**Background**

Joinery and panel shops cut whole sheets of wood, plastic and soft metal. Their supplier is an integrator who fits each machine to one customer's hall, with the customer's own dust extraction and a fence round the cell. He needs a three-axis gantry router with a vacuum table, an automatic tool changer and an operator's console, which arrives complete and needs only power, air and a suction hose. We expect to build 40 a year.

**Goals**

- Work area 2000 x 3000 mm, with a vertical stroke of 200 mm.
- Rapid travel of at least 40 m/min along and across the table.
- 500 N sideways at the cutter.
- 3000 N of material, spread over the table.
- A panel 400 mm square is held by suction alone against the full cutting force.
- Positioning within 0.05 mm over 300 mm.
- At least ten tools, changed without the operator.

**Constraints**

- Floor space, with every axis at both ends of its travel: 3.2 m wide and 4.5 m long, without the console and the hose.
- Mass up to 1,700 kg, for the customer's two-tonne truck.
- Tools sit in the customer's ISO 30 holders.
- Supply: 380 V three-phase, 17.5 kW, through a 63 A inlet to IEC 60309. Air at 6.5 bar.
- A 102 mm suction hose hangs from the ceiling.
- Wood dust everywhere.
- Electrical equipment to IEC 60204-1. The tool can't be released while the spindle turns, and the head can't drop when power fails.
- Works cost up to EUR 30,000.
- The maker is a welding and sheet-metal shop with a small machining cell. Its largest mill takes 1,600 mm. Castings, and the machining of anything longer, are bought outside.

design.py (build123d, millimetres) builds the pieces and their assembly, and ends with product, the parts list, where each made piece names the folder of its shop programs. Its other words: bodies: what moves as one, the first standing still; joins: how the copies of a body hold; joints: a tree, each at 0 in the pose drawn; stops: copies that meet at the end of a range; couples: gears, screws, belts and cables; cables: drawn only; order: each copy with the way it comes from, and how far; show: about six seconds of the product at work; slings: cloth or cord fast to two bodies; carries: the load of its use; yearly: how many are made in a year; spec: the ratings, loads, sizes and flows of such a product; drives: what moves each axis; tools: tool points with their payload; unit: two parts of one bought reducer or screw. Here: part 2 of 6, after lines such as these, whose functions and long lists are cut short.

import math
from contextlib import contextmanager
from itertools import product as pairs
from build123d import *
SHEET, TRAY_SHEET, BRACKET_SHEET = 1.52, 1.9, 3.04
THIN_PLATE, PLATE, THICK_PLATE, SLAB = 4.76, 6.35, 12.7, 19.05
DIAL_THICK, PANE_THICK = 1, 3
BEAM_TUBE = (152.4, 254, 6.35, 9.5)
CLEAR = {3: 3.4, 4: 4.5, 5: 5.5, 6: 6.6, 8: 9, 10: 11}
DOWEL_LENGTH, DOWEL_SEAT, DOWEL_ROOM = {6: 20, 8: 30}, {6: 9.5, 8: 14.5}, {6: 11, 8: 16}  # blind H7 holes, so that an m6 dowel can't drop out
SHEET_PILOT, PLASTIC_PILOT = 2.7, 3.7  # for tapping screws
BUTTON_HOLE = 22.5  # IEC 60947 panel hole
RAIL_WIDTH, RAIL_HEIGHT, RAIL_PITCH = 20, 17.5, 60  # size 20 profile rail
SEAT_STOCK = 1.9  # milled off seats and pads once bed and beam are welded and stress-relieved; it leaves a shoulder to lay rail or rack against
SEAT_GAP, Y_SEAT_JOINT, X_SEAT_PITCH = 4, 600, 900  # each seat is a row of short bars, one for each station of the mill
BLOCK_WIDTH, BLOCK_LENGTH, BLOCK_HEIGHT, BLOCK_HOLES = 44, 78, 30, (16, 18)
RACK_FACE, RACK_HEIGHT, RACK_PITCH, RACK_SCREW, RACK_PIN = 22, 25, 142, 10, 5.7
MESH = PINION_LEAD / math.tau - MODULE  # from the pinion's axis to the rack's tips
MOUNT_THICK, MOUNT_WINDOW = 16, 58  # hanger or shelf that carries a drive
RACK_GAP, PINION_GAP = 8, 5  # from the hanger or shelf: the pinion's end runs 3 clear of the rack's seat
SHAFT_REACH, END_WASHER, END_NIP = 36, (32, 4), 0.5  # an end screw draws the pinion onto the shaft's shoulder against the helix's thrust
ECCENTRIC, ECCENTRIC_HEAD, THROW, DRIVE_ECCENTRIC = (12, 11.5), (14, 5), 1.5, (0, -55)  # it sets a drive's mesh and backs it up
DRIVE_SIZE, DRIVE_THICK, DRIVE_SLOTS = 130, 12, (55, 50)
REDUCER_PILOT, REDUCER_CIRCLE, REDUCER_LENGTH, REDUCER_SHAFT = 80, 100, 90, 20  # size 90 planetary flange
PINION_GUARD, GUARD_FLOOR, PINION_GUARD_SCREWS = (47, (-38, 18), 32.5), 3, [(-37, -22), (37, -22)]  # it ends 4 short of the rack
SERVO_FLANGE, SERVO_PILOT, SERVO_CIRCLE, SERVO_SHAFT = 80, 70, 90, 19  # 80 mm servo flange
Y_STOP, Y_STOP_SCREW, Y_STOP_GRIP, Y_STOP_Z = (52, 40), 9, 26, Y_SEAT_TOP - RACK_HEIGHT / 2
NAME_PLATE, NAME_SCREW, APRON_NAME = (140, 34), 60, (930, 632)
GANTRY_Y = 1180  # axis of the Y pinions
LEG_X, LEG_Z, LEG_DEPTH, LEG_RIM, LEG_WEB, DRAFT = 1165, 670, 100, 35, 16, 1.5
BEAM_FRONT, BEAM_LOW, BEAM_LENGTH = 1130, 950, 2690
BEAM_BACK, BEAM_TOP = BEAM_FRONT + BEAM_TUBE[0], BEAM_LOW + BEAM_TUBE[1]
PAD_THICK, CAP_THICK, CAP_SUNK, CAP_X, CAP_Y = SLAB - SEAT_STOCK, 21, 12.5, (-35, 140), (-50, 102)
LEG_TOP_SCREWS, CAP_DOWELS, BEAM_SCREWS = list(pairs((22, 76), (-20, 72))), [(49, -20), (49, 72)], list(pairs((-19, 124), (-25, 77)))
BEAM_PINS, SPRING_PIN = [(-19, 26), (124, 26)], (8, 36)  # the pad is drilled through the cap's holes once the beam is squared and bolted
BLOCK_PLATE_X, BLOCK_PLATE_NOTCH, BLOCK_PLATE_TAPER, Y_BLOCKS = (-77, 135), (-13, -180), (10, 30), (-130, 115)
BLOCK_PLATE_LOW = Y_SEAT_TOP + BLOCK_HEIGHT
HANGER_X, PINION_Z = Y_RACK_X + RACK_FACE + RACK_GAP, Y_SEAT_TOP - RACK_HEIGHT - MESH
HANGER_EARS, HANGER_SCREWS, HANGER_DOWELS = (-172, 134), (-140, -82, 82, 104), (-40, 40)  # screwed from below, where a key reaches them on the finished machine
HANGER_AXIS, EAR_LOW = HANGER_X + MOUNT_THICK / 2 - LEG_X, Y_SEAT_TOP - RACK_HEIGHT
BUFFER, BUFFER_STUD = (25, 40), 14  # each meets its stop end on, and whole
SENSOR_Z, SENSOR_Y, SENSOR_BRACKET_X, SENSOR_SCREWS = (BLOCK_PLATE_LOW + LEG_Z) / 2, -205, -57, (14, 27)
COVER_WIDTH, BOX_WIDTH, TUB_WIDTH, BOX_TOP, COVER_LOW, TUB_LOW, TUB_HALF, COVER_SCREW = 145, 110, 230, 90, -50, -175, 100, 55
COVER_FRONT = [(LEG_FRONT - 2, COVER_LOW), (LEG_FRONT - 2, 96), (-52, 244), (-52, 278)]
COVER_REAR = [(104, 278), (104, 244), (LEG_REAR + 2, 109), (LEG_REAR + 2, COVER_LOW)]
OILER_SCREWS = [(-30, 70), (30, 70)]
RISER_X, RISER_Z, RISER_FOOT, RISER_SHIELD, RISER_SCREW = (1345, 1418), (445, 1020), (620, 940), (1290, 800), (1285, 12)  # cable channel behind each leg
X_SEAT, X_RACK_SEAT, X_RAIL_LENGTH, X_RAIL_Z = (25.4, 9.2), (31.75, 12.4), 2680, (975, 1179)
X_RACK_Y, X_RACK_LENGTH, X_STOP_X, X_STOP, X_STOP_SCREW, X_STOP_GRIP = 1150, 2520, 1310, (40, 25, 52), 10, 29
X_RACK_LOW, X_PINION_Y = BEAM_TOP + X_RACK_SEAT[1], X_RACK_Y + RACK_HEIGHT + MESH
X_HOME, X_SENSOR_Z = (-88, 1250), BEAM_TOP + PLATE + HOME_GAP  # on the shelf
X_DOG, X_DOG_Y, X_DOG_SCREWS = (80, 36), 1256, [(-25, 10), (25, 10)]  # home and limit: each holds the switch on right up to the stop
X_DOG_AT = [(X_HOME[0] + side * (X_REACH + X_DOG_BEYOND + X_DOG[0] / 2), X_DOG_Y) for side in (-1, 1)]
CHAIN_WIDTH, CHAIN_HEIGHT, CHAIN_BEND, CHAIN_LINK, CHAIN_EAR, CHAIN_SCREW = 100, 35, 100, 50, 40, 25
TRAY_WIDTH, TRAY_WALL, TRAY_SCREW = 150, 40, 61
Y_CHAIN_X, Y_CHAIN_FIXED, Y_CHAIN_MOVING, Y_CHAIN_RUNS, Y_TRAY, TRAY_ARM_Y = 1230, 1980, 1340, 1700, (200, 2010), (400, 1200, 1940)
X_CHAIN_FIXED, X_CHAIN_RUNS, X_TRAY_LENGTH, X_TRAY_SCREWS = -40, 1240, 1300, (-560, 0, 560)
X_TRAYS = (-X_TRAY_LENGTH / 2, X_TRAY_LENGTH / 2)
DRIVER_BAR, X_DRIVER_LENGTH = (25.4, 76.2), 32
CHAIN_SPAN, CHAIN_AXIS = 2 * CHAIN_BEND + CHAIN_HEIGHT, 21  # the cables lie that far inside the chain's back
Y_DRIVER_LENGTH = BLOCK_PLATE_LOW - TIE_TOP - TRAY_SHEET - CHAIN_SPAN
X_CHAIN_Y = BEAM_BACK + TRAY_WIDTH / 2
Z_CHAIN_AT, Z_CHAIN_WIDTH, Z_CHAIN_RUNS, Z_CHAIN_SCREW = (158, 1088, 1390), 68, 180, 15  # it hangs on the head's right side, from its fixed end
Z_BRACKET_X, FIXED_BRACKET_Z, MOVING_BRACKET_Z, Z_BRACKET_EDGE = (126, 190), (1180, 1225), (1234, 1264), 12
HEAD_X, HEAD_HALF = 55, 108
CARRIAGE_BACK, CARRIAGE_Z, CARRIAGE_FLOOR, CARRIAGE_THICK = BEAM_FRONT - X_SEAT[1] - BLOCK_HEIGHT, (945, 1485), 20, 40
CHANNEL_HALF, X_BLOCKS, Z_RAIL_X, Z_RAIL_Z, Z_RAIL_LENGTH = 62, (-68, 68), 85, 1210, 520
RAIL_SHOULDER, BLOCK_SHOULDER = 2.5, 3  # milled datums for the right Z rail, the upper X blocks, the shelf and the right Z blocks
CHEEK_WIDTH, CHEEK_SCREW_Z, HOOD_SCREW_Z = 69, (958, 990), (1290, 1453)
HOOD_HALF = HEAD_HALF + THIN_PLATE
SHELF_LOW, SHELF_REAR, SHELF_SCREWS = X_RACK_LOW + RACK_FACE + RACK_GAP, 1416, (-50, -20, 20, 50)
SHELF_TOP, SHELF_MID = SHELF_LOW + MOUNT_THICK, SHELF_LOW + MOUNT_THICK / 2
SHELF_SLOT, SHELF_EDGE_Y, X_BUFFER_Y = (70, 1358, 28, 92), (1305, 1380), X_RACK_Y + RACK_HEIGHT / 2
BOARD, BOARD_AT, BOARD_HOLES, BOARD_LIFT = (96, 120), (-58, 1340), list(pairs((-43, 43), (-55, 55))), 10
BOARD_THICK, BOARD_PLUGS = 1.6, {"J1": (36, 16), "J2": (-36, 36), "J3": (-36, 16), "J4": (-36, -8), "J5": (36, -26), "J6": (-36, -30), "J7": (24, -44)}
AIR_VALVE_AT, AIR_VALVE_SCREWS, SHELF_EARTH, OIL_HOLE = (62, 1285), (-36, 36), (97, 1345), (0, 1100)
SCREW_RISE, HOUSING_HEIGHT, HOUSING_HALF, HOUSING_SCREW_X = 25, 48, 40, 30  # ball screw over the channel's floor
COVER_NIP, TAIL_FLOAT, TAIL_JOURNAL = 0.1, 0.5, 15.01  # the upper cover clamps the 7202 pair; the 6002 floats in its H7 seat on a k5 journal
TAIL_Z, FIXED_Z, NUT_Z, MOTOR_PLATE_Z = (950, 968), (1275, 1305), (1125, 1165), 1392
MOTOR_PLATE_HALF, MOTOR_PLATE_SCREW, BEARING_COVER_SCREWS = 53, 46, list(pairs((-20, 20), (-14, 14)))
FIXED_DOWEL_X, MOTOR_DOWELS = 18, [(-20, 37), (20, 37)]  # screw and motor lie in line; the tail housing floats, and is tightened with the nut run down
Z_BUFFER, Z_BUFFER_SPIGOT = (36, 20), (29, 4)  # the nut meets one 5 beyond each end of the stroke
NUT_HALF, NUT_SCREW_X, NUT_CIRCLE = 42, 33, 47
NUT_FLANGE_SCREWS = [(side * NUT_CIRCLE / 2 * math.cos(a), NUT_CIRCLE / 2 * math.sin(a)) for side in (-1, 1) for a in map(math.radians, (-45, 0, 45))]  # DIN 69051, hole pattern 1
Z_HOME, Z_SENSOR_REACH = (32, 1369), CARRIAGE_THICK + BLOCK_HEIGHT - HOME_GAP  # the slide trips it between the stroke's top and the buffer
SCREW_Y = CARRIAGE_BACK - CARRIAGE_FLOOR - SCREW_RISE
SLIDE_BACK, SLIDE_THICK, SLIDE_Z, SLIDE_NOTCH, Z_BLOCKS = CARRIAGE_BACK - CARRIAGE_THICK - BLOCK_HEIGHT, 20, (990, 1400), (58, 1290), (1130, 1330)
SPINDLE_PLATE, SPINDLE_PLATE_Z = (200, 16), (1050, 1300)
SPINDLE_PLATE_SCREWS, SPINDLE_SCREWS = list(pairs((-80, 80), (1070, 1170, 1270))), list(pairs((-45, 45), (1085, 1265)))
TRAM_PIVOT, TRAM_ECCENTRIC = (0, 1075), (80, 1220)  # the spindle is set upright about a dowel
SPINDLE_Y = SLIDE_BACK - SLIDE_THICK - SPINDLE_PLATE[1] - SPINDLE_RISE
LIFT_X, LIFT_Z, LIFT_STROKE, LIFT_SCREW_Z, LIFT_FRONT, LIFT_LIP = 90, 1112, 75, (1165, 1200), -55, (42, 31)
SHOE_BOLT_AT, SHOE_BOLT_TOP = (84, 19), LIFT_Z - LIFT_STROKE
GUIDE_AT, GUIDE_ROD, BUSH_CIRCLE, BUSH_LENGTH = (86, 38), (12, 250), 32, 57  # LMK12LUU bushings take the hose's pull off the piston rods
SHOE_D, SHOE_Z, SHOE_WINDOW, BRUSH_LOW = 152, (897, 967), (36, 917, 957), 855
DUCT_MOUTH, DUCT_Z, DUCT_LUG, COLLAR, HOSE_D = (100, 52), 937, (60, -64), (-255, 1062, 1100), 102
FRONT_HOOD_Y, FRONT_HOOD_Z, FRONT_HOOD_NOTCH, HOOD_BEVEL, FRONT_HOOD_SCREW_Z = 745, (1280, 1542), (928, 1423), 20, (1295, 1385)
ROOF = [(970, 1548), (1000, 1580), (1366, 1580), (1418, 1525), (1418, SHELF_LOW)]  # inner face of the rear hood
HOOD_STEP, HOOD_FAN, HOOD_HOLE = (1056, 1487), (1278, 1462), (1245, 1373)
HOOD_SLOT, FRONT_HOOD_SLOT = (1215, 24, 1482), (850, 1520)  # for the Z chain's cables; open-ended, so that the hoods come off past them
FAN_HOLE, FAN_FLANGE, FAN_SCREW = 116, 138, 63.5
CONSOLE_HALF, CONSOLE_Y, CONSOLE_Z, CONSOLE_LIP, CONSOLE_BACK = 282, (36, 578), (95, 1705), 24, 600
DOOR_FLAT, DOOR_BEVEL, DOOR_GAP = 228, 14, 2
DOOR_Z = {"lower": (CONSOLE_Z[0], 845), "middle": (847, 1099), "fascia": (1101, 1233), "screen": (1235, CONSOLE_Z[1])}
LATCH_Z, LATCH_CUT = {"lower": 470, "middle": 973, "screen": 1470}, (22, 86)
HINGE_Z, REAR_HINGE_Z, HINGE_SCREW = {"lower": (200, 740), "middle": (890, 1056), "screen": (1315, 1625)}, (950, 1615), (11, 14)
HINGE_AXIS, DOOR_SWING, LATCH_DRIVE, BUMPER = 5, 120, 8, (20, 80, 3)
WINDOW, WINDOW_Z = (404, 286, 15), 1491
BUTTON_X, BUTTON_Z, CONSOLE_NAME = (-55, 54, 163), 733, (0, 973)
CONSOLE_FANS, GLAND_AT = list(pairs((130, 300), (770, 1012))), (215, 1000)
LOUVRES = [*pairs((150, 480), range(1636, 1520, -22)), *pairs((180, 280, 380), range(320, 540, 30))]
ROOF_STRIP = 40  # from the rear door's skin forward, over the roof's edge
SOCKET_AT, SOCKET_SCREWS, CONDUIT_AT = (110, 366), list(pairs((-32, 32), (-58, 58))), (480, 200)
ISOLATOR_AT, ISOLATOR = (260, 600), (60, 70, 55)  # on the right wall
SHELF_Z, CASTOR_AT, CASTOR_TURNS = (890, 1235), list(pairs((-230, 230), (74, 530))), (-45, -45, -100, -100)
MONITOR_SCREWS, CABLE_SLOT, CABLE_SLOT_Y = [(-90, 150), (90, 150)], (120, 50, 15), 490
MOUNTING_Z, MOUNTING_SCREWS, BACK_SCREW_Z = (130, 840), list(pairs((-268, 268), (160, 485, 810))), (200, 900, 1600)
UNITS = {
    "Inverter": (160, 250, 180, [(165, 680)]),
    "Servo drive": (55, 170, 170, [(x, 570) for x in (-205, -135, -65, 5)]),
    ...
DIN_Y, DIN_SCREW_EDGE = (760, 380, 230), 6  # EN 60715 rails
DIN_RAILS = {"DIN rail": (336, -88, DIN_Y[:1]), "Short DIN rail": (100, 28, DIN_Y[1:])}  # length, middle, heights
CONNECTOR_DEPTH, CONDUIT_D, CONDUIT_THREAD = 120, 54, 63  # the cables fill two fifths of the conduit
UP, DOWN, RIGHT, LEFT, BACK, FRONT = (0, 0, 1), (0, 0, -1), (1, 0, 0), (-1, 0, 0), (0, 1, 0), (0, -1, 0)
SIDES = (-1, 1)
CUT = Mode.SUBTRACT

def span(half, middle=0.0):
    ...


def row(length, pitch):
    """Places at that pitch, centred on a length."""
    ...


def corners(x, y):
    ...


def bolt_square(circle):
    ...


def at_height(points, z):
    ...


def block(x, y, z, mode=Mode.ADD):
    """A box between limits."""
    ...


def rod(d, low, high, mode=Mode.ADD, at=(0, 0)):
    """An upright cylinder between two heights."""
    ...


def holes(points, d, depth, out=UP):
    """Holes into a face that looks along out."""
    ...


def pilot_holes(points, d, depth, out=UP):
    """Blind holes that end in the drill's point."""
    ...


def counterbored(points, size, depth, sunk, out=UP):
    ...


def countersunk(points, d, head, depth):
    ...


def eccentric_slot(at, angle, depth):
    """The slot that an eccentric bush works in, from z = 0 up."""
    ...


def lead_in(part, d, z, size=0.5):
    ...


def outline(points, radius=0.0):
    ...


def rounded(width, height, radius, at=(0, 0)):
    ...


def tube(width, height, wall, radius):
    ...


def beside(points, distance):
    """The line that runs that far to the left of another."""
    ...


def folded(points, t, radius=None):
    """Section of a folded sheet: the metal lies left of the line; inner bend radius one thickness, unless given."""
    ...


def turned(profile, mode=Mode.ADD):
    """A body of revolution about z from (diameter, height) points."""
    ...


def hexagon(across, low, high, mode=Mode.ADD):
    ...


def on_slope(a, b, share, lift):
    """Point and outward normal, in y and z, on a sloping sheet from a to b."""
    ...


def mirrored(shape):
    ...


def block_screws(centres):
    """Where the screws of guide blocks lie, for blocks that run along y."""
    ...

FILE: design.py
def make_leg_cap():
    with BuildPart() as part:
        block(CAP_X, CAP_Y, (0, CAP_THICK))
        counterbored(at_height(LEG_TOP_SCREWS, CAP_THICK), 10, CAP_THICK, CAP_SUNK)
        holes(at_height(BEAM_SCREWS, CAP_THICK), CLEAR[10], CAP_THICK)
        holes(at_height(BEAM_PINS, CAP_THICK), SPRING_PIN[0], CAP_THICK)
        pilot_holes(at_height(CAP_DOWELS, 0), 8, DOWEL_SEAT[8], DOWN)
    return part.part


def make_beam_pad():
    """Faced on the welded beam, square to the seats."""
    with BuildPart() as part:
        block(CAP_X, CAP_Y, (0, PAD_THICK))
        holes(at_height(BEAM_SCREWS, 0), 10, PAD_THICK, DOWN)
        holes(at_height(BEAM_PINS, 0), SPRING_PIN[0], PAD_THICK, DOWN)
    return part.part


def make_beam():
    depth, height, wall, _ = BEAM_TUBE
    tray_z = X_TRAY_LOW + TRAY_SHEET + 24 - BEAM_LOW - height / 2
    with BuildPart() as part:
        extrude(Plane.YZ * tube(*BEAM_TUBE), BEAM_LENGTH / 2, both=True)
        holes([(middle + x, depth / 2, tray_z) for middle in X_TRAYS for x in X_TRAY_SCREWS], 5, wall, BACK)
        holes([(x + u, y + v - BEAM_FRONT - depth / 2, height / 2) for x, y in X_DOG_AT for u, v in X_DOG_SCREWS], 5, wall)
    return part.part


def make_beam_cap():
    with BuildPart() as part:
        extrude(rounded(BEAM_TUBE[0], BEAM_TUBE[1], BEAM_TUBE[3]), BRACKET_SHEET)
    return part.part


def make_x_rail_seat():
    (width, thick), ends = X_SEAT, span((X_SEAT_PITCH - SEAT_GAP) / 2)
    with BuildPart() as part:
        block(ends, span(width / 2), (0, thick + SEAT_STOCK))
        block(ends, (-RAIL_WIDTH / 2, width / 2), (thick, thick + SEAT_STOCK), CUT)
        holes([(x, 0, thick) for x in row(X_SEAT_PITCH, RAIL_PITCH)], 5, thick)
    return part.part


def make_x_rack_seat():
    """The right half; y from the rack's back."""
    (width, thick), ends = X_RACK_SEAT, (SEAT_GAP / 2, X_RAIL_LENGTH / 2)
    with BuildPart() as part:
        block(ends, (RACK_HEIGHT - width, RACK_HEIGHT), (0, thick + SEAT_STOCK))
        block(ends, (0, RACK_HEIGHT), (thick, thick + SEAT_STOCK), CUT)
        holes([(x, RACK_SCREW, thick) for x in row(X_RACK_LENGTH, RACK_PITCH) if x > 0], 6, thick)
        holes([(x, RACK_HEIGHT / 2, thick) for x in span(X_STOP_SCREW, X_STOP_X)], 8, thick)
    return part.part


def make_left_x_rack_seat():
    return mirrored(make_x_rack_seat())


def make_x_stop():
    length, width, height = X_STOP
    with BuildPart() as part:
        block(span(length / 2), span(width / 2), (0, height))
        fillet(part.edges().filter_by(Axis.Z), 1)
        counterbored([(x, 0, height) for x in span(X_STOP_SCREW)], 8, height, height - X_STOP_GRIP)
    return part.part


def make_x_dog():
    with BuildPart() as part:
        extrude(rounded(*X_DOG, 3), PLATE)
        holes(at_height(X_DOG_SCREWS, PLATE), CLEAR[5], PLATE)
    return part.part


# Drive pieces have their origin on the pinion's axis, on the seat of the drive plate


def make_drive_hanger():
    """Its two ears take the screws and the buffers; turned over, it serves the left leg."""
    top, ear, half, mid = BLOCK_PLATE_LOW - PINION_Z, EAR_LOW - PINION_Z, DRIVE_SIZE / 2, -MOUNT_THICK / 2
    front, rear = HANGER_EARS
    with BuildPart() as part:
        with BuildSketch() as sketch:
            Polygon((-half, -half), (half, -half), (half, ear), (rear, ear), (rear, top), (front, top), (front, ear), (-half, ear), align=None)
            fillet([sketch.vertices().sort_by_distance((x, ear))[0] for x in span(half)], 8.5)
        extrude(amount=-MOUNT_THICK)
        rod(MOUNT_WINDOW, -MOUNT_THICK, 0, CUT)
        holes(at_height([*corners(*DRIVE_SLOTS), DRIVE_ECCENTRIC], 0), 6, MOUNT_THICK)
        holes(at_height(PINION_GUARD_SCREWS, 0), 5, MOUNT_THICK)
        holes([(x, top, mid) for x in HANGER_SCREWS], CLEAR[8], top - ear, BACK)
        pilot_holes([(x, top, mid) for x in HANGER_DOWELS], 8, DOWEL_SEAT[8], BACK)
        for x, out in zip(HANGER_EARS, (LEFT, RIGHT)):
            holes([(x, Y_STOP_Z - PINION_Z, mid)], 8, BUFFER_STUD + 5, out)
    return part.part


def make_pinion_guard():
    """Its floor lies on z = 0."""
    half, reach, depth = PINION_GUARD
    with BuildPart() as part:
        block(span(half), reach, (0, depth))
        fillet(part.edges().filter_by(Axis.Z), 3)
        rod(MOUNT_WINDOW, GUARD_FLOOR, depth, CUT)
        counterbored(at_height(PINION_GUARD_SCREWS, 0), 5, depth, 5.5, DOWN)
    return part.part


def make_drive_plate():
    with BuildPart() as part:
        extrude(rounded(DRIVE_SIZE, DRIVE_SIZE, 4), DRIVE_THICK)
        rod(REDUCER_PILOT, 0, DRIVE_THICK, CUT)
        lead_in(part, REDUCER_PILOT, DRIVE_THICK)
        counterbored(at_height(bolt_square(REDUCER_CIRCLE), 0), 6, DRIVE_THICK, 6.5, DOWN)
        with BuildSketch():
            with Locations(*corners(*DRIVE_SLOTS)):
                SlotCenterToCenter(4, CLEAR[6], 90)
        extrude(amount=DRIVE_THICK, mode=CUT)
        eccentric_slot(DRIVE_ECCENTRIC, 0, DRIVE_THICK)
    return part.part


def make_sensor_bracket():
    """Its origin lies on the block plate's front; +x is outward."""
    t, half = BRACKET_SHEET, (LEG_Z - BLOCK_PLATE_LOW) / 2
    with BuildPart() as part:
        extrude(folded([(34, 0), (0, 0), (0, -42)], t), half, both=True)
        holes([(x, -t, 0) for x in SENSOR_SCREWS], CLEAR[4], t, FRONT)
        holes([(0, SENSOR_Y - BLOCK_PLATE_NOTCH[1], 0)], 12.5, t, LEFT)
    return part.part


def leg_stop_spot():
    (y, z), out = on_slope(*COVER_FRONT[1:3], 0.48, SHEET)
    return (0, y, z), out


def make_cover_front():
    spot, out = leg_stop_spot()
    with BuildPart() as part:
        extrude(Plane.YZ * folded(COVER_FRONT, SHEET), COVER_WIDTH / 2, both=True)
        holes([spot], BUTTON_HOLE, SHEET, out)
        holes([(x, COVER_FRONT[0][0] - SHEET, SENSOR_Z - LEG_Z) for x in span(COVER_SCREW)], CLEAR[5], SHEET, FRONT)
    return part.part


def make_cover_rear(oiler=False):
    rear = COVER_REAR[-1][0] + SHEET
    with BuildPart() as part:
        extrude(Plane.YZ * folded(COVER_REAR, SHEET), COVER_WIDTH / 2, both=True)
        holes([(x, rear, SENSOR_Z - LEG_Z) for x in span(COVER_SCREW)], CLEAR[5], SHEET, BACK)
        if oiler:
            holes([(x, rear, z) for x, z in OILER_SCREWS], SHEET_PILOT, SHEET, BACK)
    return part.part


def make_oiler_cover_rear():
    return make_cover_rear(oiler=True)


def make_cover_side():
    edge = [(COVER_FRONT[0][0], BOX_TOP - 8), *COVER_FRONT[1:], *COVER_REAR[:-1], (COVER_REAR[-1][0], BOX_TOP - 8)]
    with BuildPart() as part:
        extrude(Plane.YZ * outline(edge, SHEET), SHEET / 2, both=True)
    return part.part


MOTOR_BOX = [COVER_FRONT[0], (COVER_FRONT[0][0], BOX_TOP), (COVER_REAR[-1][0], BOX_TOP), COVER_REAR[-1]]
MOTOR_TUB = [(TUB_HALF, TUB_LOW), (-TUB_HALF, TUB_LOW), COVER_FRONT[0]]


def make_motor_box():
    with BuildPart() as part:
        extrude(Plane.YZ * folded(MOTOR_BOX, SHEET), BOX_WIDTH / 2, both=True)
    return part.part


def make_motor_tub():
    with BuildPart() as part:
        extrude(Plane.YZ * folded(MOTOR_TUB, SHEET), TUB_WIDTH / 2, both=True)
    return part.part


def make_motor_box_end():
    with BuildPart() as part:
        extrude(Plane.YZ * outline(MOTOR_BOX + MOTOR_TUB[:2], SHEET), SHEET / 2, both=True)
    return part.part


def tray_section():
    half = TRAY_WIDTH / 2
    return Plane.YZ * folded([(-half, TRAY_WALL), (-half, 0), (half, 0), (half, TRAY_WALL)], TRAY_SHEET)


def make_y_tray():
    """Along x from the chain's fixed end."""
    with BuildPart() as part:
        extrude(Pos(Y_TRAY[0] - Y_CHAIN_FIXED) * tray_section(), Y_TRAY[1] - Y_TRAY[0])
        holes([(x - Y_CHAIN_FIXED, y, TRAY_SHEET) for x in TRAY_ARM_Y for y in span(TRAY_SCREW)], CLEAR[5], TRAY_SHEET)
        holes([(0, y, TRAY_SHEET) for y in span(CHAIN_SCREW)], CLEAR[6], TRAY_SHEET)
    return part.part


def make_x_tray():
    with BuildPart() as part:
        extrude(tray_section(), X_TRAY_LENGTH / 2, both=True)
        holes([(x, -TRAY_WIDTH / 2, TRAY_SHEET + 24) for x in X_TRAY_SCREWS], CLEAR[5], TRAY_SHEET, FRONT)
        holes([(x, TRAY_WIDTH / 2, TRAY_SHEET + 24) for x in X_TRAY_SCREWS], 10.5, TRAY_SHEET, BACK)  # for the driver
        holes([(X_CHAIN_FIXED - X_TRAYS[0], y, TRAY_SHEET) for y in span(CHAIN_SCREW)], CLEAR[6], TRAY_SHEET)
        holes([(x, TRAY_WIDTH / 2, RISER_SCREW[1]) for x in span(RISER_SCREW[0] - X_TRAYS[1])], SHEET_PILOT, TRAY_SHEET, BACK)
    return part.part


RISER_Y, X_TRAY_LOW = (GANTRY_Y + COVER_REAR[-1][0] + SHEET, BEAM_BACK + TRAY_WIDTH), SHELF_LOW - X_DRIVER_LENGTH - CHAIN_SPAN - TRAY_SHEET
RISER_FIXINGS = (LEG_X + COVER_WIDTH / 2 + COVER_SCREW, RISER_Y[0] + TRAY_SHEET, SENSOR_Z), (RISER_SCREW[0], RISER_Y[1] + TRAY_SHEET, X_TRAY_LOW + RISER_SCREW[1])


def make_right_riser():
    """As on the gantry: it is screwed to the leg's cover and to the X tray."""
    (inner, outer), (front, rear), (low, high), t = RISER_X, RISER_Y, RISER_Z, TRAY_SHEET
    foot, tab = (x - 10 for x, _, _ in RISER_FIXINGS)
    with BuildPart() as part:
        extrude(Plane.XY.offset(low) * folded([(foot, front), (inner, front), (inner, rear), (outer, rear), (outer, RISER_SHIELD[0])], t), high - low, dir=UP)
        for z in ((low, RISER_FOOT[0]), (RISER_FOOT[1], high)):
            block((foot, inner + 3 * t), (front, rear + t), z, CUT)
        block(span(2 * t, outer), (RISER_SHIELD[0], front + 1), (low, RISER_SHIELD[1]), CUT)
        block((tab, inner + 3 * t), (rear, rear + t), (X_TRAY_LOW, high))
        for point, d in zip(RISER_FIXINGS, (CLEAR[5], 4)):
            holes([point], d, t, BACK)
    return part.part


def make_left_riser():
    return mirrored(make_right_riser())


def make_y_chain_driver():
    with BuildPart() as part:
        block(span(DRIVER_BAR[0] / 2), span(DRIVER_BAR[1] / 2), (0, Y_DRIVER_LENGTH))
        holes([(0, y, Y_DRIVER_LENGTH) for y in span(CHAIN_SCREW)], 6, 18)
        holes([(0, y, 0) for y in span(CHAIN_SCREW)], 6, 18, DOWN)
    return part.part


def make_x_chain_driver():
    with BuildPart() as part:
        block(span(DRIVER_BAR[0] / 2), span(DRIVER_BAR[1] / 2), (0, X_DRIVER_LENGTH))
        holes([(0, y, X_DRIVER_LENGTH) for y in span(CHAIN_SCREW)], CLEAR[6], X_DRIVER_LENGTH)
    return part.part


# ================================================================ head
# Upright plates lie flat: x across the head, y the height above the floor, z forward from their back.

X_BLOCK_SCREWS = [(x, z) for z, x in block_screws(pairs(X_RAIL_Z, X_BLOCKS))]
Z_BLOCK_SCREWS = block_screws(pairs(span(Z_RAIL_X), Z_BLOCKS))
FIXED_SCREWS = list(pairs(span(HOUSING_SCREW_X), (FIXED_Z[0] + 8, FIXED_Z[1] - 8)))
TAIL_SCREWS = [(x, sum(TAIL_Z) / 2) for x in span(HOUSING_SCREW_X)]
NUT_SCREWS = list(pairs(span(NUT_SCREW_X), (NUT_Z[0] + 8, NUT_Z[1] - 8)))
FIXED_DOWELS, NUT_DOWELS = [(x, FIXED_Z[0] + 8) for x in span(FIXED_DOWEL_X)], [(x, sum(NUT_Z) / 2) for x in span(NUT_SCREW_X)]
Z_RAIL_DATUM, X_BLOCK_LEDGE = Z_RAIL_X + RAIL_WIDTH / 2, (X_RAIL_Z[1] + BLOCK_WIDTH / 2, SHELF_LOW)
Z_BLOCK_RIB = (SLIDE_NOTCH[0], Z_RAIL_X - BLOCK_WIDTH / 2)


def notched_plate(half, low, high, notch_half, notch_low):
    with BuildSketch() as sketch:
        Polygon((-half, low), (half, low), (half, high), (notch_half, high), (notch_half, notch_low), (-notch_half, notch_low), (-notch_half, high), (-half, high), align=None)
        fillet(sketch.vertices().group_by(Axis.Y)[1], 8.5)
    return sketch.sketch


def make_carriage():
    deep = lambda x: CARRIAGE_FLOOR if abs(x) < CHANNEL_HALF else CARRIAGE_THICK
    with BuildPart() as part:
        extrude(notched_plate(HEAD_HALF, *CARRIAGE_Z, CHANNEL_HALF, MOTOR_PLATE_Z), CARRIAGE_THICK)
        block(span(CHANNEL_HALF), CARRIAGE_Z, (CARRIAGE_FLOOR, CARRIAGE_THICK), CUT)
        block((Z_RAIL_DATUM, HEAD_HALF), CARRIAGE_Z, (CARRIAGE_THICK, CARRIAGE_THICK + RAIL_SHOULDER))
        block(span(HEAD_HALF), X_BLOCK_LEDGE, (-BLOCK_SHOULDER, 0))
        for x, z in X_BLOCK_SCREWS:
            counterbored([(x, z, deep(x))], 5, deep(x), deep(x) - 14.5)
        for x in SHELF_SCREWS:
            counterbored([(x, SHELF_MID, deep(x))], 6, deep(x), deep(x) - 13)
        holes([(x, Z_RAIL_Z + z, CARRIAGE_THICK) for x in span(Z_RAIL_X) for z in row(Z_RAIL_LENGTH, RAIL_PITCH)], 5, 16)
        holes(at_height(FIXED_SCREWS + TAIL_SCREWS, CARRIAGE_FLOOR), 6, CARRIAGE_FLOOR)
        pilot_holes(at_height(FIXED_DOWELS, CARRIAGE_FLOOR), 6, DOWEL_SEAT[6])
        pilot_holes([(x, MOTOR_PLATE_Z, SCREW_RISE + CARRIAGE_FLOOR - y) for x, y in MOTOR_DOWELS], 6, DOWEL_SEAT[6], BACK)
        holes([(*Z_HOME, CARRIAGE_FLOOR)], 12.5, CARRIAGE_FLOOR)
        holes([(x, MOTOR_PLATE_Z, CARRIAGE_FLOOR / 2) for x in span(MOTOR_PLATE_SCREW)], 6, 19, BACK)
        for side in SIDES:
            holes([(side * HEAD_HALF, z, CARRIAGE_FLOOR) for z in CHEEK_SCREW_Z + FIXED_BRACKET_Z + HOOD_SCREW_Z[side > 0:]], 5, 13, (side, 0, 0))
    return part.part


def make_carriage_cheek():
    """x forward from the carriage's back, y the height."""
    with BuildPart() as part:
        extrude(rounded(CHEEK_WIDTH, CARRIAGE_Z[1] - CARRIAGE_Z[0], 2, (CHEEK_WIDTH / 2, sum(CARRIAGE_Z) / 2)), THIN_PLATE)
        holes([(CARRIAGE_FLOOR, z, THIN_PLATE) for z in CHEEK_SCREW_Z + FIXED_BRACKET_Z + HOOD_SCREW_Z], CLEAR[5], THIN_PLATE)
    return part.part


def make_shelf():
    """y as on the gantry."""
    x, y, width, length = SHELF_SLOT
    with BuildPart() as part:
        block(span(HOOD_HALF), (CARRIAGE_BACK, SHELF_REAR), (0, MOUNT_THICK))
        rod(MOUNT_WINDOW, 0, MOUNT_THICK, CUT, (0, X_PINION_Y))
        extrude(rounded(width, length, 9, (x, y)), MOUNT_THICK, mode=CUT)
        tapped = [(u, X_PINION_Y - v) for u, v in (*corners(*DRIVE_SLOTS), DRIVE_ECCENTRIC)] + [(0, v) for v in span(CHAIN_SCREW, X_CHAIN_Y)]
        holes(at_height(tapped, MOUNT_THICK), 6, MOUNT_THICK)
        holes([(BOARD_AT[0] + u, BOARD_AT[1] + v, MOUNT_THICK) for u, v in BOARD_HOLES], 3, 10)
        holes([(AIR_VALVE_AT[0] + u, AIR_VALVE_AT[1], MOUNT_THICK) for u in AIR_VALVE_SCREWS], 4, 12)
        holes(at_height([(u, X_PINION_Y - v) for u, v in PINION_GUARD_SCREWS] + [SHELF_EARTH], MOUNT_THICK), 5, MOUNT_THICK)
        holes([(*X_HOME, MOUNT_THICK)], 12.5, MOUNT_THICK)
        holes([(*OIL_HOLE, MOUNT_THICK)], 5.5, MOUNT_THICK)
        holes([(u, CARRIAGE_BACK, MOUNT_THICK / 2) for u in SHELF_SCREWS], 6, 18, FRONT)
        for side in SIDES:
            holes([(side * HOOD_HALF, v, MOUNT_THICK / 2) for v in SHELF_EDGE_Y], 5, 13, (side, 0, 0))
            holes([(side * HOOD_HALF, X_BUFFER_Y, MOUNT_THICK / 2)], 8, BUFFER_STUD + 4, (side, 0, 0))
    return part.part


# Pieces of the ball screw have their origin on its axis


def bearing_housing(height, d, width, shoulder, screw_z, dowels=()):
    front = SCREW_RISE - HOUSING_HEIGHT
    with BuildPart() as part:
        block(span(HOUSING_HALF), (front, SCREW_RISE), (0, height))
        rod(shoulder, 0, height, CUT)
        rod(d, height - width, height, CUT)
        lead_in(part, d, height)
        counterbored([(x, front, z) for x, z in screw_z], 6, HOUSING_HEIGHT, 8, FRONT)
        holes(at_height(BEARING_COVER_SCREWS, height), 4, 11)
        if dowels:
            pilot_holes([(x, SCREW_RISE, z) for x, z in dowels], 6, DOWEL_ROOM[6], BACK)
    return part.part


def make_fixed_housing():
    screws, dowels = ([(x, z - FIXED_Z[0]) for x, z in points] for points in (FIXED_SCREWS, FIXED_DOWELS))
    return bearing_housing(FIXED_Z[1] - FIXED_Z[0] - COVER_NIP, 35, 22 - COVER_NIP, Z_BUFFER_SPIGOT[0], screws, dowels)  # a pair of 7202 bearings


def make_tail_housing():
    return bearing_housing(TAIL_Z[1] - TAIL_Z[0], 32, 9 + 2 * TAIL_FLOAT, 27, [(x, z - TAIL_Z[0]) for x, z in TAIL_SCREWS])  # a 6002 bearing


def make_bearing_cover():
    with BuildPart() as part:
        extrude(rounded(54, 42, 4), THIN_PLATE)
        rod(Z_BUFFER_SPIGOT[0], 0, THIN_PLATE, CUT)
        holes(at_height(BEARING_COVER_SCREWS, THIN_PLATE), 5, THIN_PLATE)
    return part.part

def make_nut_housing():
    height, face = NUT_Z[1] - NUT_Z[0], SLIDE_BACK - SCREW_Y
    with BuildPart() as part:
        block(span(NUT_HALF), (face, face + HOUSING_HEIGHT), (0, height))
        rod(36, 0, height, CUT)  # DIN 69051 nut
        lead_in(part, 36, height)
        holes(at_height(NUT_FLANGE_SCREWS, height), 6, 19)
        holes([(x, face, z - NUT_Z[0]) for x, z in NUT_SCREWS], 6, 17, FRONT)
        pilot_holes([(x, face, z - NUT_Z[0]) for x, z in NUT_DOWELS], 6, DOWEL_SEAT[6], FRONT)
    return part.part


def make_motor_plate():
    rear = SCREW_RISE + CARRIAGE_FLOOR
    with BuildPart() as part:
        block(span(MOTOR_PLATE_HALF), (-43, rear), (0, MOUNT_THICK))
        rod(SERVO_PILOT, 0, MOUNT_THICK, CUT)
        lead_in(part, SERVO_PILOT, MOUNT_THICK)
        holes(at_height(bolt_square(SERVO_CIRCLE), MOUNT_THICK), 6, MOUNT_THICK)
        counterbored([(x, rear - CARRIAGE_FLOOR / 2, MOUNT_THICK) for x in span(MOTOR_PLATE_SCREW)], 6, MOUNT_THICK, 4)
        pilot_holes(at_height(MOTOR_DOWELS, 0), 6, DOWEL_ROOM[6], DOWN)
    return part.part


def make_slide():
    with BuildPart() as part:
        extrude(notched_plate(HEAD_HALF, *SLIDE_Z, *SLIDE_NOTCH), SLIDE_THICK)
        block(Z_BLOCK_RIB, SLIDE_Z, (-BLOCK_SHOULDER, 0))
        counterbored(at_height(Z_BLOCK_SCREWS, SLIDE_THICK), 5, SLIDE_THICK, 5.5)
        counterbored(at_height(NUT_SCREWS, SLIDE_THICK), 6, SLIDE_THICK, 7)
        holes(at_height(SPINDLE_PLATE_SCREWS, SLIDE_THICK), 8, SLIDE_THICK)
        holes([(*TRAM_ECCENTRIC, SLIDE_THICK)], 6, SLIDE_THICK)
        pilot_holes([(*TRAM_PIVOT, SLIDE_THICK)], 6, DOWEL_SEAT[6])
        pilot_holes(at_height(NUT_DOWELS, 0), 6, DOWEL_ROOM[6], DOWN)
        for side in SIDES:
            holes([(side * HEAD_HALF, z, SLIDE_THICK / 2) for z in LIFT_SCREW_Z + MOVING_BRACKET_Z * (side > 0) + FRONT_HOOD_SCREW_Z], 5, 13, (side, 0, 0))
    return part.part


def make_spindle_plate():
    width, thick = SPINDLE_PLATE
    with BuildPart() as part:
        block(span(width / 2), SPINDLE_PLATE_Z, (0, thick))
        holes(at_height(SPINDLE_PLATE_SCREWS, thick), CLEAR[8], thick)
        counterbored(at_height(SPINDLE_SCREWS, 0), 8, thick, 8.5, DOWN)
        pilot_holes([(*TRAM_PIVOT, 0)], 6, DOWEL_ROOM[6], DOWN)
        eccentric_slot(TRAM_ECCENTRIC, 90, thick)
    return part.part


def make_right_lift_bracket():
    """Its origin lies on the spindle's axis, at the underside of the flange."""
    t, rear = THIN_PLATE, SLIDE_BACK - SPINDLE_Y
    height = LIFT_SCREW_Z[1] + 15 - LIFT_Z
    with BuildPart() as part:
        extrude(Plane.XZ.offset(-rear) * folded([(HEAD_HALF, height), (HEAD_HALF, t), (66, t)], t), rear - LIFT_FRONT)
        extrude(Plane.YZ * outline([(LIFT_FRONT, LIFT_LIP[1]), (rear - SLIDE_THICK, height), (LIFT_FRONT, height)]), 2 * HEAD_HALF, mode=CUT)
        block((0, 2 * HEAD_HALF), (56, rear), (0, 12), CUT)
        holes([(HEAD_HALF + t, rear - SLIDE_THICK / 2, z - LIFT_Z) for z in LIFT_SCREW_Z], CLEAR[5], t, RIGHT)
        rod(16.5, 0, t, CUT, (LIFT_X, 0))
        rod(GUIDE_ROD[0] + 1, 0, t, CUT, GUIDE_AT)
        holes([(GUIDE_AT[0] + u, GUIDE_AT[1] + v, t) for u, v in bolt_square(BUSH_CIRCLE)], 4, t)
    return part.part


def make_left_lift_bracket():
    return mirrored(make_right_lift_bracket())


def make_bracket_lip():
    """It closes the front of a lift bracket."""
    with BuildPart() as part:
        extrude(rounded(*LIFT_LIP, 2), THIN_PLATE)
    return part.part


def chain_bracket(line, wall, y, screw_y, screw_z):
    """As on the head: one leg is screwed to the wall at that x, the other carries an end of the Z chain on its face at y."""
    low, knee, (middle, _, end) = screw_z[0] - Z_BRACKET_EDGE, screw_z[1] + Z_BRACKET_EDGE, Z_CHAIN_AT
    with BuildPart() as part:
        extrude(Plane.XY.offset(low) * folded(line, THIN_PLATE), end + Z_BRACKET_EDGE - low, dir=UP)
        block((wall, Z_BRACKET_X[0]), span(CHAIN_SPAN, y), (knee, end + Z_BRACKET_EDGE), CUT)
        holes([(wall + THIN_PLATE, screw_y, z) for z in screw_z], CLEAR[5], THIN_PLATE, RIGHT)
        holes([(x, y + THIN_PLATE, end) for x in span(Z_CHAIN_SCREW, middle)], 6, 2 * THIN_PLATE, BACK)
    return part.part


def make_fixed_chain_bracket():
    y, screw = Z_CHAIN_AT[1], CARRIAGE_BACK - CARRIAGE_FLOOR
    return chain_bracket([(Z_BRACKET_X[1], y + THIN_PLATE), (HOOD_HALF, y + THIN_PLATE), (HOOD_HALF, screw - Z_BRACKET_EDGE)], HOOD_HALF, y, screw, FIXED_BRACKET_Z)


def make_moving_chain_bracket():
    y = Z_CHAIN_AT[1] - CHAIN_SPAN
    return chain_bracket([(HEAD_HALF, SLIDE_BACK), (HEAD_HALF, y - THIN_PLATE), (Z_BRACKET_X[1], y - THIN_PLATE)], HEAD_HALF, y, SLIDE_BACK - SLIDE_THICK / 2, MOVING_BRACKET_Z)


def make_shoe_plate():
    with BuildPart() as part:
        extrude(outline([(-72, -76), (72, -76), (104, -20), (104, 58), (50, 79), (-50, 79), (-104, 58), (-104, -20)], 6), THIN_PLATE)
        rod(100, 0, THIN_PLATE, CUT)
        for (x, y), size in (((LIFT_X, 0), 6), (SHOE_BOLT_AT, 6), (GUIDE_AT, 8), (DUCT_LUG, 5)):
            holes([(u, y, THIN_PLATE) for u in span(x)], CLEAR[size], THIN_PLATE)
    return part.part


def make_shoe_ring():
    """Rolled, with its seam at the back and the duct's window at the front."""
    (low, high), (angle, sill, head), r = SHOE_Z, SHOE_WINDOW, SHOE_D / 2
    wall = lambda a, b: outline([(r - SHEET, a - low), (r, a - low), (r, b - low), (r - SHEET, b - low)])
    with BuildPart() as part:
        revolve(Plane.YZ * wall(low, high), Axis.Z)
        revolve(Rot(Z=-90 - angle) * (Plane.XZ * wall(sill, head)), Axis.Z, 2 * angle, mode=CUT)
    return part.part


def make_shoe_duct():
    """Its origin lies on the spindle's axis, under the shoe plate."""
    top, (width, height), wall = SHOE_Z[1], DUCT_MOUTH, 3.5
    y, low, high = COLLAR
    mouth, collar = Plane((0, -SHOE_D / 2 - 2, DUCT_Z - top), RIGHT, FRONT), Plane((0, y, low - top), RIGHT, UP)
    with BuildPart() as part:  # printed, as the brake can't form the change of section
        for less, mode in ((0, Mode.ADD), (2 * wall, CUT)):
            near, far = mouth * rounded(width - less, height - less, 12 - less / 2), collar * rounded(width - less, width - less, (width - less - 1) / 2)
            loft([near, far], ruled=True, mode=mode)
            extrude(near, -30, mode=mode)
            if mode == Mode.ADD:
                rod(HOSE_D + 0.4, low - top, high - top, at=(0, y))
                for side in SIDES:
                    block((side * (width / 2 - 8), side * (DUCT_LUG[0] + 8)), (DUCT_LUG[1] - 12, DUCT_LUG[1] + 10), (-22, 0))
        rod(width - 2 * wall + 1, low - top, high - top, CUT, (0, y))
        rod(SHOE_D + 0.6, -SHOE_Z[1], 0, CUT)
        holes([(x, DUCT_LUG[1], 0) for x in span(DUCT_LUG[0])], PLASTIC_PILOT, 22)
    return part.part


FRONT_HOOD = [(-HEAD_HALF, FRONT_HOOD_Y + HOOD_BEVEL), (HOOD_BEVEL - HEAD_HALF, FRONT_HOOD_Y), (HEAD_HALF - HOOD_BEVEL, FRONT_HOOD_Y), (HEAD_HALF, FRONT_HOOD_Y + HOOD_BEVEL)]
HOOD_NAME_Z = 1322


def make_front_hood():
    """y as on the gantry; z from its lower edge."""
    low, high = FRONT_HOOD_Z
    with BuildPart() as part:
        extrude(folded([(HEAD_HALF, SLIDE_BACK), *FRONT_HOOD[::-1], (-HEAD_HALF, SLIDE_BACK)], SHEET), high - low)
        block(span(2 * HEAD_HALF), (FRONT_HOOD_NOTCH[0], SLIDE_BACK), (FRONT_HOOD_NOTCH[1] - low, high - low), CUT)
        block((0, 2 * HEAD_HALF), (FRONT_HOOD_SLOT[0], SLIDE_BACK), (FRONT_HOOD_NOTCH[1] - low, FRONT_HOOD_SLOT[1] - low), CUT)
        holes([(x, FRONT_HOOD_Y - SHEET, HOOD_NAME_Z - low) for x in span(NAME_SCREW)], SHEET_PILOT, SHEET, FRONT)
        for side in SIDES:
            holes([(side * (HEAD_HALF + SHEET), SLIDE_BACK - SLIDE_THICK / 2, z - low) for z in FRONT_HOOD_SCREW_Z], CLEAR[5], SHEET, (side, 0, 0))
    return part.part


def make_front_hood_lid():
    with BuildPart() as part:
        extrude(outline([(-HEAD_HALF, FRONT_HOOD_NOTCH[0]), *FRONT_HOOD, (HEAD_HALF, FRONT_HOOD_NOTCH[0])], SHEET), SHEET)
    return part.part


def make_hood_roof():
    with BuildPart() as part:
        extrude(Plane.YZ * folded(ROOF, SHEET), HOOD_HALF, both=True)
    return part.part


HOOD_SCREWS = [(CARRIAGE_BACK - CARRIAGE_FLOOR, z) for z in HOOD_SCREW_Z] + [(y, SHELF_MID) for y in SHELF_EDGE_Y]


def fan_opening(centre, z):
    """The cut-out and pilot holes of a 120 mm filter fan, in a sheet that lies in x and y."""
    extrude(Plane.XY.offset(z) * rounded(FAN_HOLE, FAN_HOLE, 4, centre), SHEET, mode=CUT)
    holes([(centre[0] + u, centre[1] + v, z + SHEET) for u, v in corners(FAN_SCREW, FAN_SCREW)], SHEET_PILOT, SHEET)


def make_hood_side(fan=False):
    """In y and z, as on the gantry."""
    step_y, step_z = HOOD_STEP
    skin = beside(ROOF, SHEET)
    with BuildPart() as part:
        extrude(outline([(step_y, SHELF_LOW), (step_y, step_z), (skin[0][0], step_z), *skin], SHEET), SHEET)
        holes(at_height(HOOD_SCREWS[not fan:], SHEET), CLEAR[5], SHEET)
        holes([(X_BUFFER_Y, SHELF_MID, SHEET)], CLEAR[8], SHEET)
        if fan:
            fan_opening(HOOD_FAN, 0)
            holes([(*HOOD_HOLE, SHEET)], 18, SHEET)
        else:
            y, width, top = HOOD_SLOT
            extrude(rounded(width, 2 * (top - SHELF_LOW), 10, (y, SHELF_LOW)), SHEET, mode=CUT)
    return part.part


def make_hood_fan_side():
    return make_hood_side(fan=True)


def make_head_board():
    with BuildPart() as part:
        block(span(BOARD[0] / 2), span(BOARD[1] / 2), (0, BOARD_THICK))
        holes(at_height(BOARD_HOLES, BOARD_THICK), 3.2, BOARD_THICK)
    return part.part


# ================================================================ console
# x across its front, y back from its doors' face, z from the floor.

DOOR_SKIN = [(-CONSOLE_HALF, DOOR_BEVEL), (-DOOR_FLAT, 0), (DOOR_FLAT, 0), (CONSOLE_HALF, DOOR_BEVEL)]
CONSOLE_INNER, FRONT_HINGE_Y, REAR_HINGE_Y = CONSOLE_HALF - SHEET, CONSOLE_Y[0] - DOOR_GAP / 2, CONSOLE_Y[1] + DOOR_GAP / 2


def door_line(depth):
    return [(-CONSOLE_HALF, depth), *DOOR_SKIN, (CONSOLE_HALF, depth)]


def latch_spot(z):
    """On the left bevel: y up, z out of the door."""
    a, b = (Vector(p) for p in DOOR_SKIN[:2])
    way = (b - a).normalized()
    return Plane((a + b) / 2 + Vector(0, 0, z), way, (way.Y, -way.X, 0))


def hinge_holes(side, y, heights):
    holes([(side * CONSOLE_HALF, y, z) for middle in heights for z in span(HINGE_SCREW[1], middle)], SHEET_PILOT, SHEET, (side, 0, 0))


def make_door(name):
    low, high = DOOR_Z[name]
    with BuildPart() as part:
        extrude(Plane.XY.offset(low) * folded(door_line(CONSOLE_Y[0] - DOOR_GAP * (name in LATCH_Z)), SHEET), high - low)
        if name in LATCH_Z:
            extrude(latch_spot(LATCH_Z[name]) * rounded(*LATCH_CUT, 2), -SHEET, mode=CUT)
            hinge_holes(1, FRONT_HINGE_Y - HINGE_SCREW[0], HINGE_Z[name])
        if name == "lower":
            holes([(x, 0, BUTTON_Z) for x in BUTTON_X], BUTTON_HOLE, SHEET, FRONT)
        if name == "middle":
            holes([(x, 0, CONSOLE_NAME[1]) for x in span(NAME_SCREW, CONSOLE_NAME[0])], SHEET_PILOT, SHEET, FRONT)
        if name == "screen":
            extrude(Plane.XZ * rounded(*WINDOW, (0, WINDOW_Z)), -SHEET, mode=CUT)
    return part.part


def make_lower_door():
    return make_door("lower")


def make_middle_door():
    return make_door("middle")


def make_screen_door():
    return make_door("screen")


def make_fascia():
    return make_door("fascia")


def make_door_rib():
    with BuildPart() as part:
        extrude(outline(beside(door_line(CONSOLE_Y[0] - DOOR_GAP), SHEET), SHEET), SHEET)
    return part.part


def make_fascia_rib():
    """Its flange is welded to the lips of the side walls."""
    rear = CONSOLE_Y[0] - SHEET
    with BuildPart() as part:
        extrude(outline(beside(door_line(rear - 2 * SHEET), SHEET), SHEET), SHEET)
        extrude(Plane.YZ * folded([(rear, 26), (rear, SHEET), (20, SHEET)], SHEET), CONSOLE_INNER - 4, both=True)
    return part.part


def make_window_pane():
    with BuildPart() as part:
        extrude(rounded(WINDOW[0] + 30, WINDOW[1] + 30, 5), PANE_THICK)
    return part.part


def console_side(side):
    """The wall with its two lips and the mounting plate's pilot holes."""
    (front, rear), x, lip = CONSOLE_Y, side * CONSOLE_HALF, side * (CONSOLE_HALF - CONSOLE_LIP)
    line = [(lip, front), (x, front), (x, rear), (lip, rear)][::side]
    extrude(Plane.XY.offset(CONSOLE_Z[0]) * folded(line, SHEET), CONSOLE_Z[1] - CONSOLE_Z[0])
    holes([(u, rear, z) for u, z in MOUNTING_SCREWS if u * side > 0], SHEET_PILOT, SHEET, BACK)


def make_console_left_side():
    wall = Plane.YZ.offset(-CONSOLE_HALF)
    with BuildPart() as part:
        console_side(-1)
        for y, z in CONSOLE_FANS:
            extrude(wall * rounded(FAN_HOLE, FAN_HOLE, 4, (y, z)), SHEET, mode=CUT)
            holes([(-CONSOLE_HALF, y + u, z + v) for u, v in corners(FAN_SCREW, FAN_SCREW)], SHEET_PILOT, SHEET, LEFT)
        with BuildSketch(wall):
            with Locations(*LOUVRES):
                SlotOverall(70, 7)
        extrude(amount=SHEET, mode=CUT)
        holes([(-CONSOLE_HALF, *GLAND_AT)], 12.5, SHEET, LEFT)
        hinge_holes(-1, REAR_HINGE_Y - HINGE_SCREW[0], REAR_HINGE_Z)
    return part.part


def make_console_right_side():
    with BuildPart() as part:
        console_side(1)
        hinge_holes(1, FRONT_HINGE_Y + HINGE_SCREW[0], sum(HINGE_Z.values(), ()))
        holes([(CONSOLE_HALF, SOCKET_AT[0] + y, SOCKET_AT[1] + z) for y, z in SOCKET_SCREWS], SHEET_PILOT, SHEET, RIGHT)
        holes([(CONSOLE_HALF, CONSOLE_Y[1] - 16, z) for z in BACK_SCREW_Z], SHEET_PILOT, SHEET, RIGHT)
        holes([(CONSOLE_HALF, *SOCKET_AT)], 32, SHEET, RIGHT)
        holes([(CONSOLE_HALF, *ISOLATOR_AT)], BUTTON_HOLE, SHEET, RIGHT)
        holes([(CONSOLE_HALF, *CONDUIT_AT)], CONDUIT_THREAD + 0.5, SHEET, RIGHT)
    return part.part


def make_console_back():
    outer = CONSOLE_HALF + SHEET
    with BuildPart() as part:
        line = [(outer, CONSOLE_Y[1] - 26), (outer, CONSOLE_BACK), (-CONSOLE_HALF, CONSOLE_BACK), (-CONSOLE_HALF, CONSOLE_Y[1] + DOOR_GAP)]
        extrude(Plane.XY.offset(CONSOLE_Z[0]) * folded(line, SHEET), CONSOLE_Z[1] - CONSOLE_Z[0] - DOOR_GAP)  # it opens under the roof strip
        hinge_holes(-1, REAR_HINGE_Y + HINGE_SCREW[0], REAR_HINGE_Z)
        holes([(outer, CONSOLE_Y[1] - 16, z) for z in BACK_SCREW_Z], 4, SHEET, RIGHT)
    return part.part


def deck(t, way):
    """A pan between the side walls, its flanges turned up (1) or down (-1) from z = 0."""
    front, rear = CONSOLE_Y[0] + SHEET + 2, CONSOLE_Y[1] - SHEET - 2
    line = [(front, way * 28), (front, 0), (rear, 0), (rear, way * 28)][::way]
    extrude(Plane.YZ * folded(line, t), CONSOLE_INNER, both=True)


def make_console_roof():
    with BuildPart() as part:
        deck(SHEET, -1)
    return part.part


def make_roof_strip():
    """It covers the gap between the roof and the rear door's skin."""
    with BuildPart() as part:
        extrude(rounded(2 * CONSOLE_HALF, ROOF_STRIP, 2), SHEET)
    return part.part


def make_console_shelf():
    with BuildPart() as part:
        deck(SHEET, -1)
        extrude(rounded(*CABLE_SLOT, (0, CABLE_SLOT_Y)), -SHEET, mode=CUT)
        holes(at_height(MONITOR_SCREWS, 0), PLASTIC_PILOT, SHEET)
    return part.part


def make_console_floor():
    with BuildPart() as part:
        deck(BRACKET_SHEET, 1)
        holes(at_height(CASTOR_AT, BRACKET_SHEET), CLEAR[10], BRACKET_SHEET)
    return part.part


def unit_screws(name):
    _, height, _, spots = UNITS[name]
    return [(x, z) for x, middle in spots for z in span(height / 2 + 7, middle)]


def rail_screws(name):
    length, middle, heights = DIN_RAILS[name]
    return list(pairs(span(length / 2 - DIN_SCREW_EDGE, middle), heights))


def make_mounting_plate():
    """x across the console, y the height."""
    pilots = [p for name in UNITS for p in unit_screws(name)] + [p for name in DIN_RAILS for p in rail_screws(name)]
    with BuildPart() as part:
        extrude(rounded(552, MOUNTING_Z[1] - MOUNTING_Z[0], 3, (0, sum(MOUNTING_Z) / 2)), -TRAY_SHEET)
        holes(at_height(pilots, 0), SHEET_PILOT, TRAY_SHEET)
        holes(at_height(MOUNTING_SCREWS, 0), 4, TRAY_SHEET)
    return part.part


def make_latch_cam():
    with BuildPart() as part:
        extrude(rounded(38, 18, 4, (-10, 0)), BRACKET_SHEET)
        block(span(LATCH_DRIVE / 2 + 0.1), span(LATCH_DRIVE / 2 + 0.1), (0, BRACKET_SHEET), CUT)
    return part.part


# ================================================================ bought parts

# head diameter, head height, key
CAP_HEADS = {3: (5.5, 3, 2.5), 4: (7, 4, 3), 5: (8.5, 5, 4), 6: (10, 6, 5), 8: (13, 8, 6), 10: (16, 10, 8)}
BUTTON_HEADS = {4: (7.6, 2.2, 2.5), 5: (9.5, 2.75, 3), 6: (10.5, 3.3, 4)}
SUNK_HEADS = {5: 11.2, 6: 13.44}
NUTS = {"M6": (6, 10, 5.2), "M8": (8, 13, 4), "M10": (10, 16, 8.4), "M12x1": (12, 18, 6), "M16x1.5": (16, 24, 8), "M20": (20, 30, 18)}


def make_cap_screw(d, length):
    head, height, key = CAP_HEADS[d]
    with BuildPart() as part:
        rod(d, -length, 0)
        rod(head, 0, height)
        hexagon(key, 0.45 * height, height, CUT)
    return part.part


def make_button_screw(d, length):
    head, height, key = BUTTON_HEADS[d]
    with BuildPart() as part:
        turned([(0, -length), (d, -length), (d, 0), (head, 0), (head, 0.3 * height), (0.55 * head, height), (0, height)])
        hexagon(key, 0.4 * height, height, CUT)
    return part.part


def make_countersunk_screw(d, length):
    head = SUNK_HEADS[d]
    with BuildPart() as part:
        turned([(0, -length), (d, -length), (d, (d - head) / 2), (head, 0), (0, 0)])
        hexagon(0.6 * d, -2, 0, CUT)
    return part.part


def make_tapping_screw(d, length):
    with BuildPart() as part:
        turned([(0, -length), (0.2 * d, -length), (d, 0.8 * d - length), (d, 0), (1.9 * d, 0), (1.9 * d, 0.48 * d), (1.28 * d, 0.83 * d), (0, 0.83 * d)])
        block(span(0.45 * d), span(0.1 * d), (0.4 * d, d), CUT)
    return part.part


STUD_LENGTH, LOCK_WASHERS = 12, {5: (5.3, 10, 0.6), 6: (6.4, 11, 0.7)}  # DIN 6798 A, squeezed flat


def make_earth_stud():
    with BuildPart() as part:
        turned([(0, 0), (14, 0), (14, 1), (6, 1), (6, STUD_LENGTH), (0, STUD_LENGTH)])
    return part.part


def make_set_screw():
    with BuildPart() as part:
        rod(6, -8, 0)
        hexagon(3, -3, 0, CUT)
    return part.part


def make_nut(size):
    d, across, height = NUTS[size]
    with BuildPart() as part:
        hexagon(across, 0, height)
        rod(d, 0, height, CUT)
    return part.part


def make_ring(bore, outer, height):
    """Washers and the rings of bearings."""
    with BuildPart() as part:
        rod(outer, 0, height)
        rod(bore, 0, height, CUT)
    return part.part


def make_dowel(d):
    length, edge = DOWEL_LENGTH[d], d / 10
    with BuildPart() as part:
        turned([(0, 0), (d - 2 * edge, 0), (d, edge), (d, length - edge), (d - 2 * edge, length), (0, length)])
    return part.part


def make_spring_pin():
    d, length = SPRING_PIN
    with BuildPart() as part:
        turned([(d - 3, 0), (d - 1, 0), (d + 0.04, 1.5), (d + 0.04, length - 1.5), (d - 1, length), (d - 3, length)])
        block((0, d), span(0.3), (0, length), CUT)
    return part.part


def make_eccentric_bush():
    """Its screw stands on the origin; its head bears on z = 0."""
    (d, length), (across, height) = ECCENTRIC, ECCENTRIC_HEAD
    with BuildPart() as part:
        rod(d, -length, 0, at=(THROW, 0))
        with BuildSketch():
            with Locations((THROW, 0)):
                RegularPolygon(across / 2, 6, major_radius=False)
        extrude(amount=height)
        rod(6.1, -length, height, CUT)
    return part.part


RAIL = [(10, 0), (10, 4), (7.5, 6.5), (7.5, 9.5), (10, 12), (10, 15.5), (8, RAIL_HEIGHT)]
RAIL += [(-x, z) for x, z in RAIL[::-1]]
RAIL_SEAT, RACK_SEAT, WIPER = 9, 15, 5  # under the screws' heads; thickness of an end wiper


def make_rail(length):
    with BuildPart() as part:
        extrude(Plane.XZ * outline(RAIL), length / 2, both=True)
        counterbored([(0, y, RAIL_HEIGHT) for y in row(length, RAIL_PITCH)], 5, RAIL_HEIGHT, RAIL_HEIGHT - RAIL_SEAT)
    return part.part


def make_guide_block():
    half = BLOCK_LENGTH / 2 - WIPER
    with BuildPart() as part:
        block(span(BLOCK_WIDTH / 2), span(half), (4.6, BLOCK_HEIGHT))
        extrude(Plane.XZ * outline(beside(RAIL, -0.04)), half, both=True, mode=CUT)
        holes(at_height(corners(*BLOCK_HOLES), BLOCK_HEIGHT), 5, 8)
    return part.part


def make_block_seal():
    """Two end wipers and the side seals between them."""
    with BuildPart() as part:
        block(span(BLOCK_WIDTH / 2 - 0.5), span(BLOCK_LENGTH / 2), (3.4, BLOCK_HEIGHT - 1))
        block(span(BLOCK_WIDTH), span(BLOCK_LENGTH / 2 - WIPER), (4.6, BLOCK_HEIGHT), CUT)
        extrude(Plane.XZ * outline(beside(RAIL, -0.04)), BLOCK_LENGTH, both=True, mode=CUT)
    return part.part


def make_rack(length):
    """Its teeth, which point to +x, and the pinion's aren't drawn"""
    screws = row(length, RACK_PITCH)
    with BuildPart() as part:
        block((-RACK_SCREW, RACK_HEIGHT - RACK_SCREW), span(length / 2), (0, RACK_FACE))
        counterbored([(0, y, RACK_FACE) for y in screws], 6, RACK_FACE, RACK_FACE - RACK_SEAT)
        holes([(0, y, RACK_FACE) for y in sorted({side * (abs(v) - RACK_PITCH / 2) for side in SIDES for v in screws[: len(screws) // 2 : 2]})], RACK_PIN, RACK_FACE)
    return part.part


PINION_HUB, MOTOR_FACE = 36, DRIVE_THICK + REDUCER_LENGTH


def make_pinion():
    top = -MOUNT_THICK - PINION_GAP
    with BuildPart() as part:
        turned([(REDUCER_SHAFT, top - RACK_FACE), (2 * MESH - 0.7, top - RACK_FACE), (2 * MESH - 0.7, top), (PINION_HUB, top), (PINION_HUB, 0), (REDUCER_SHAFT, 0)])
        rod(END_WASHER[0] + 0.5, top - RACK_FACE, -SHAFT_REACH - END_NIP, CUT)
        block((0, 12.8), span(3), (top - RACK_FACE, 0), CUT)  # DIN 6885 keyway
        holes([(-PINION_HUB / 2, 0, -10)], 6, 10, LEFT)
    return part.part


def make_end_washer():
    d, thick = END_WASHER
    with BuildPart() as part:
        rod(d, 0, thick)
        countersunk([(0, 0, thick)], CLEAR[6], SUNK_HEADS[6], thick)
    return part.part
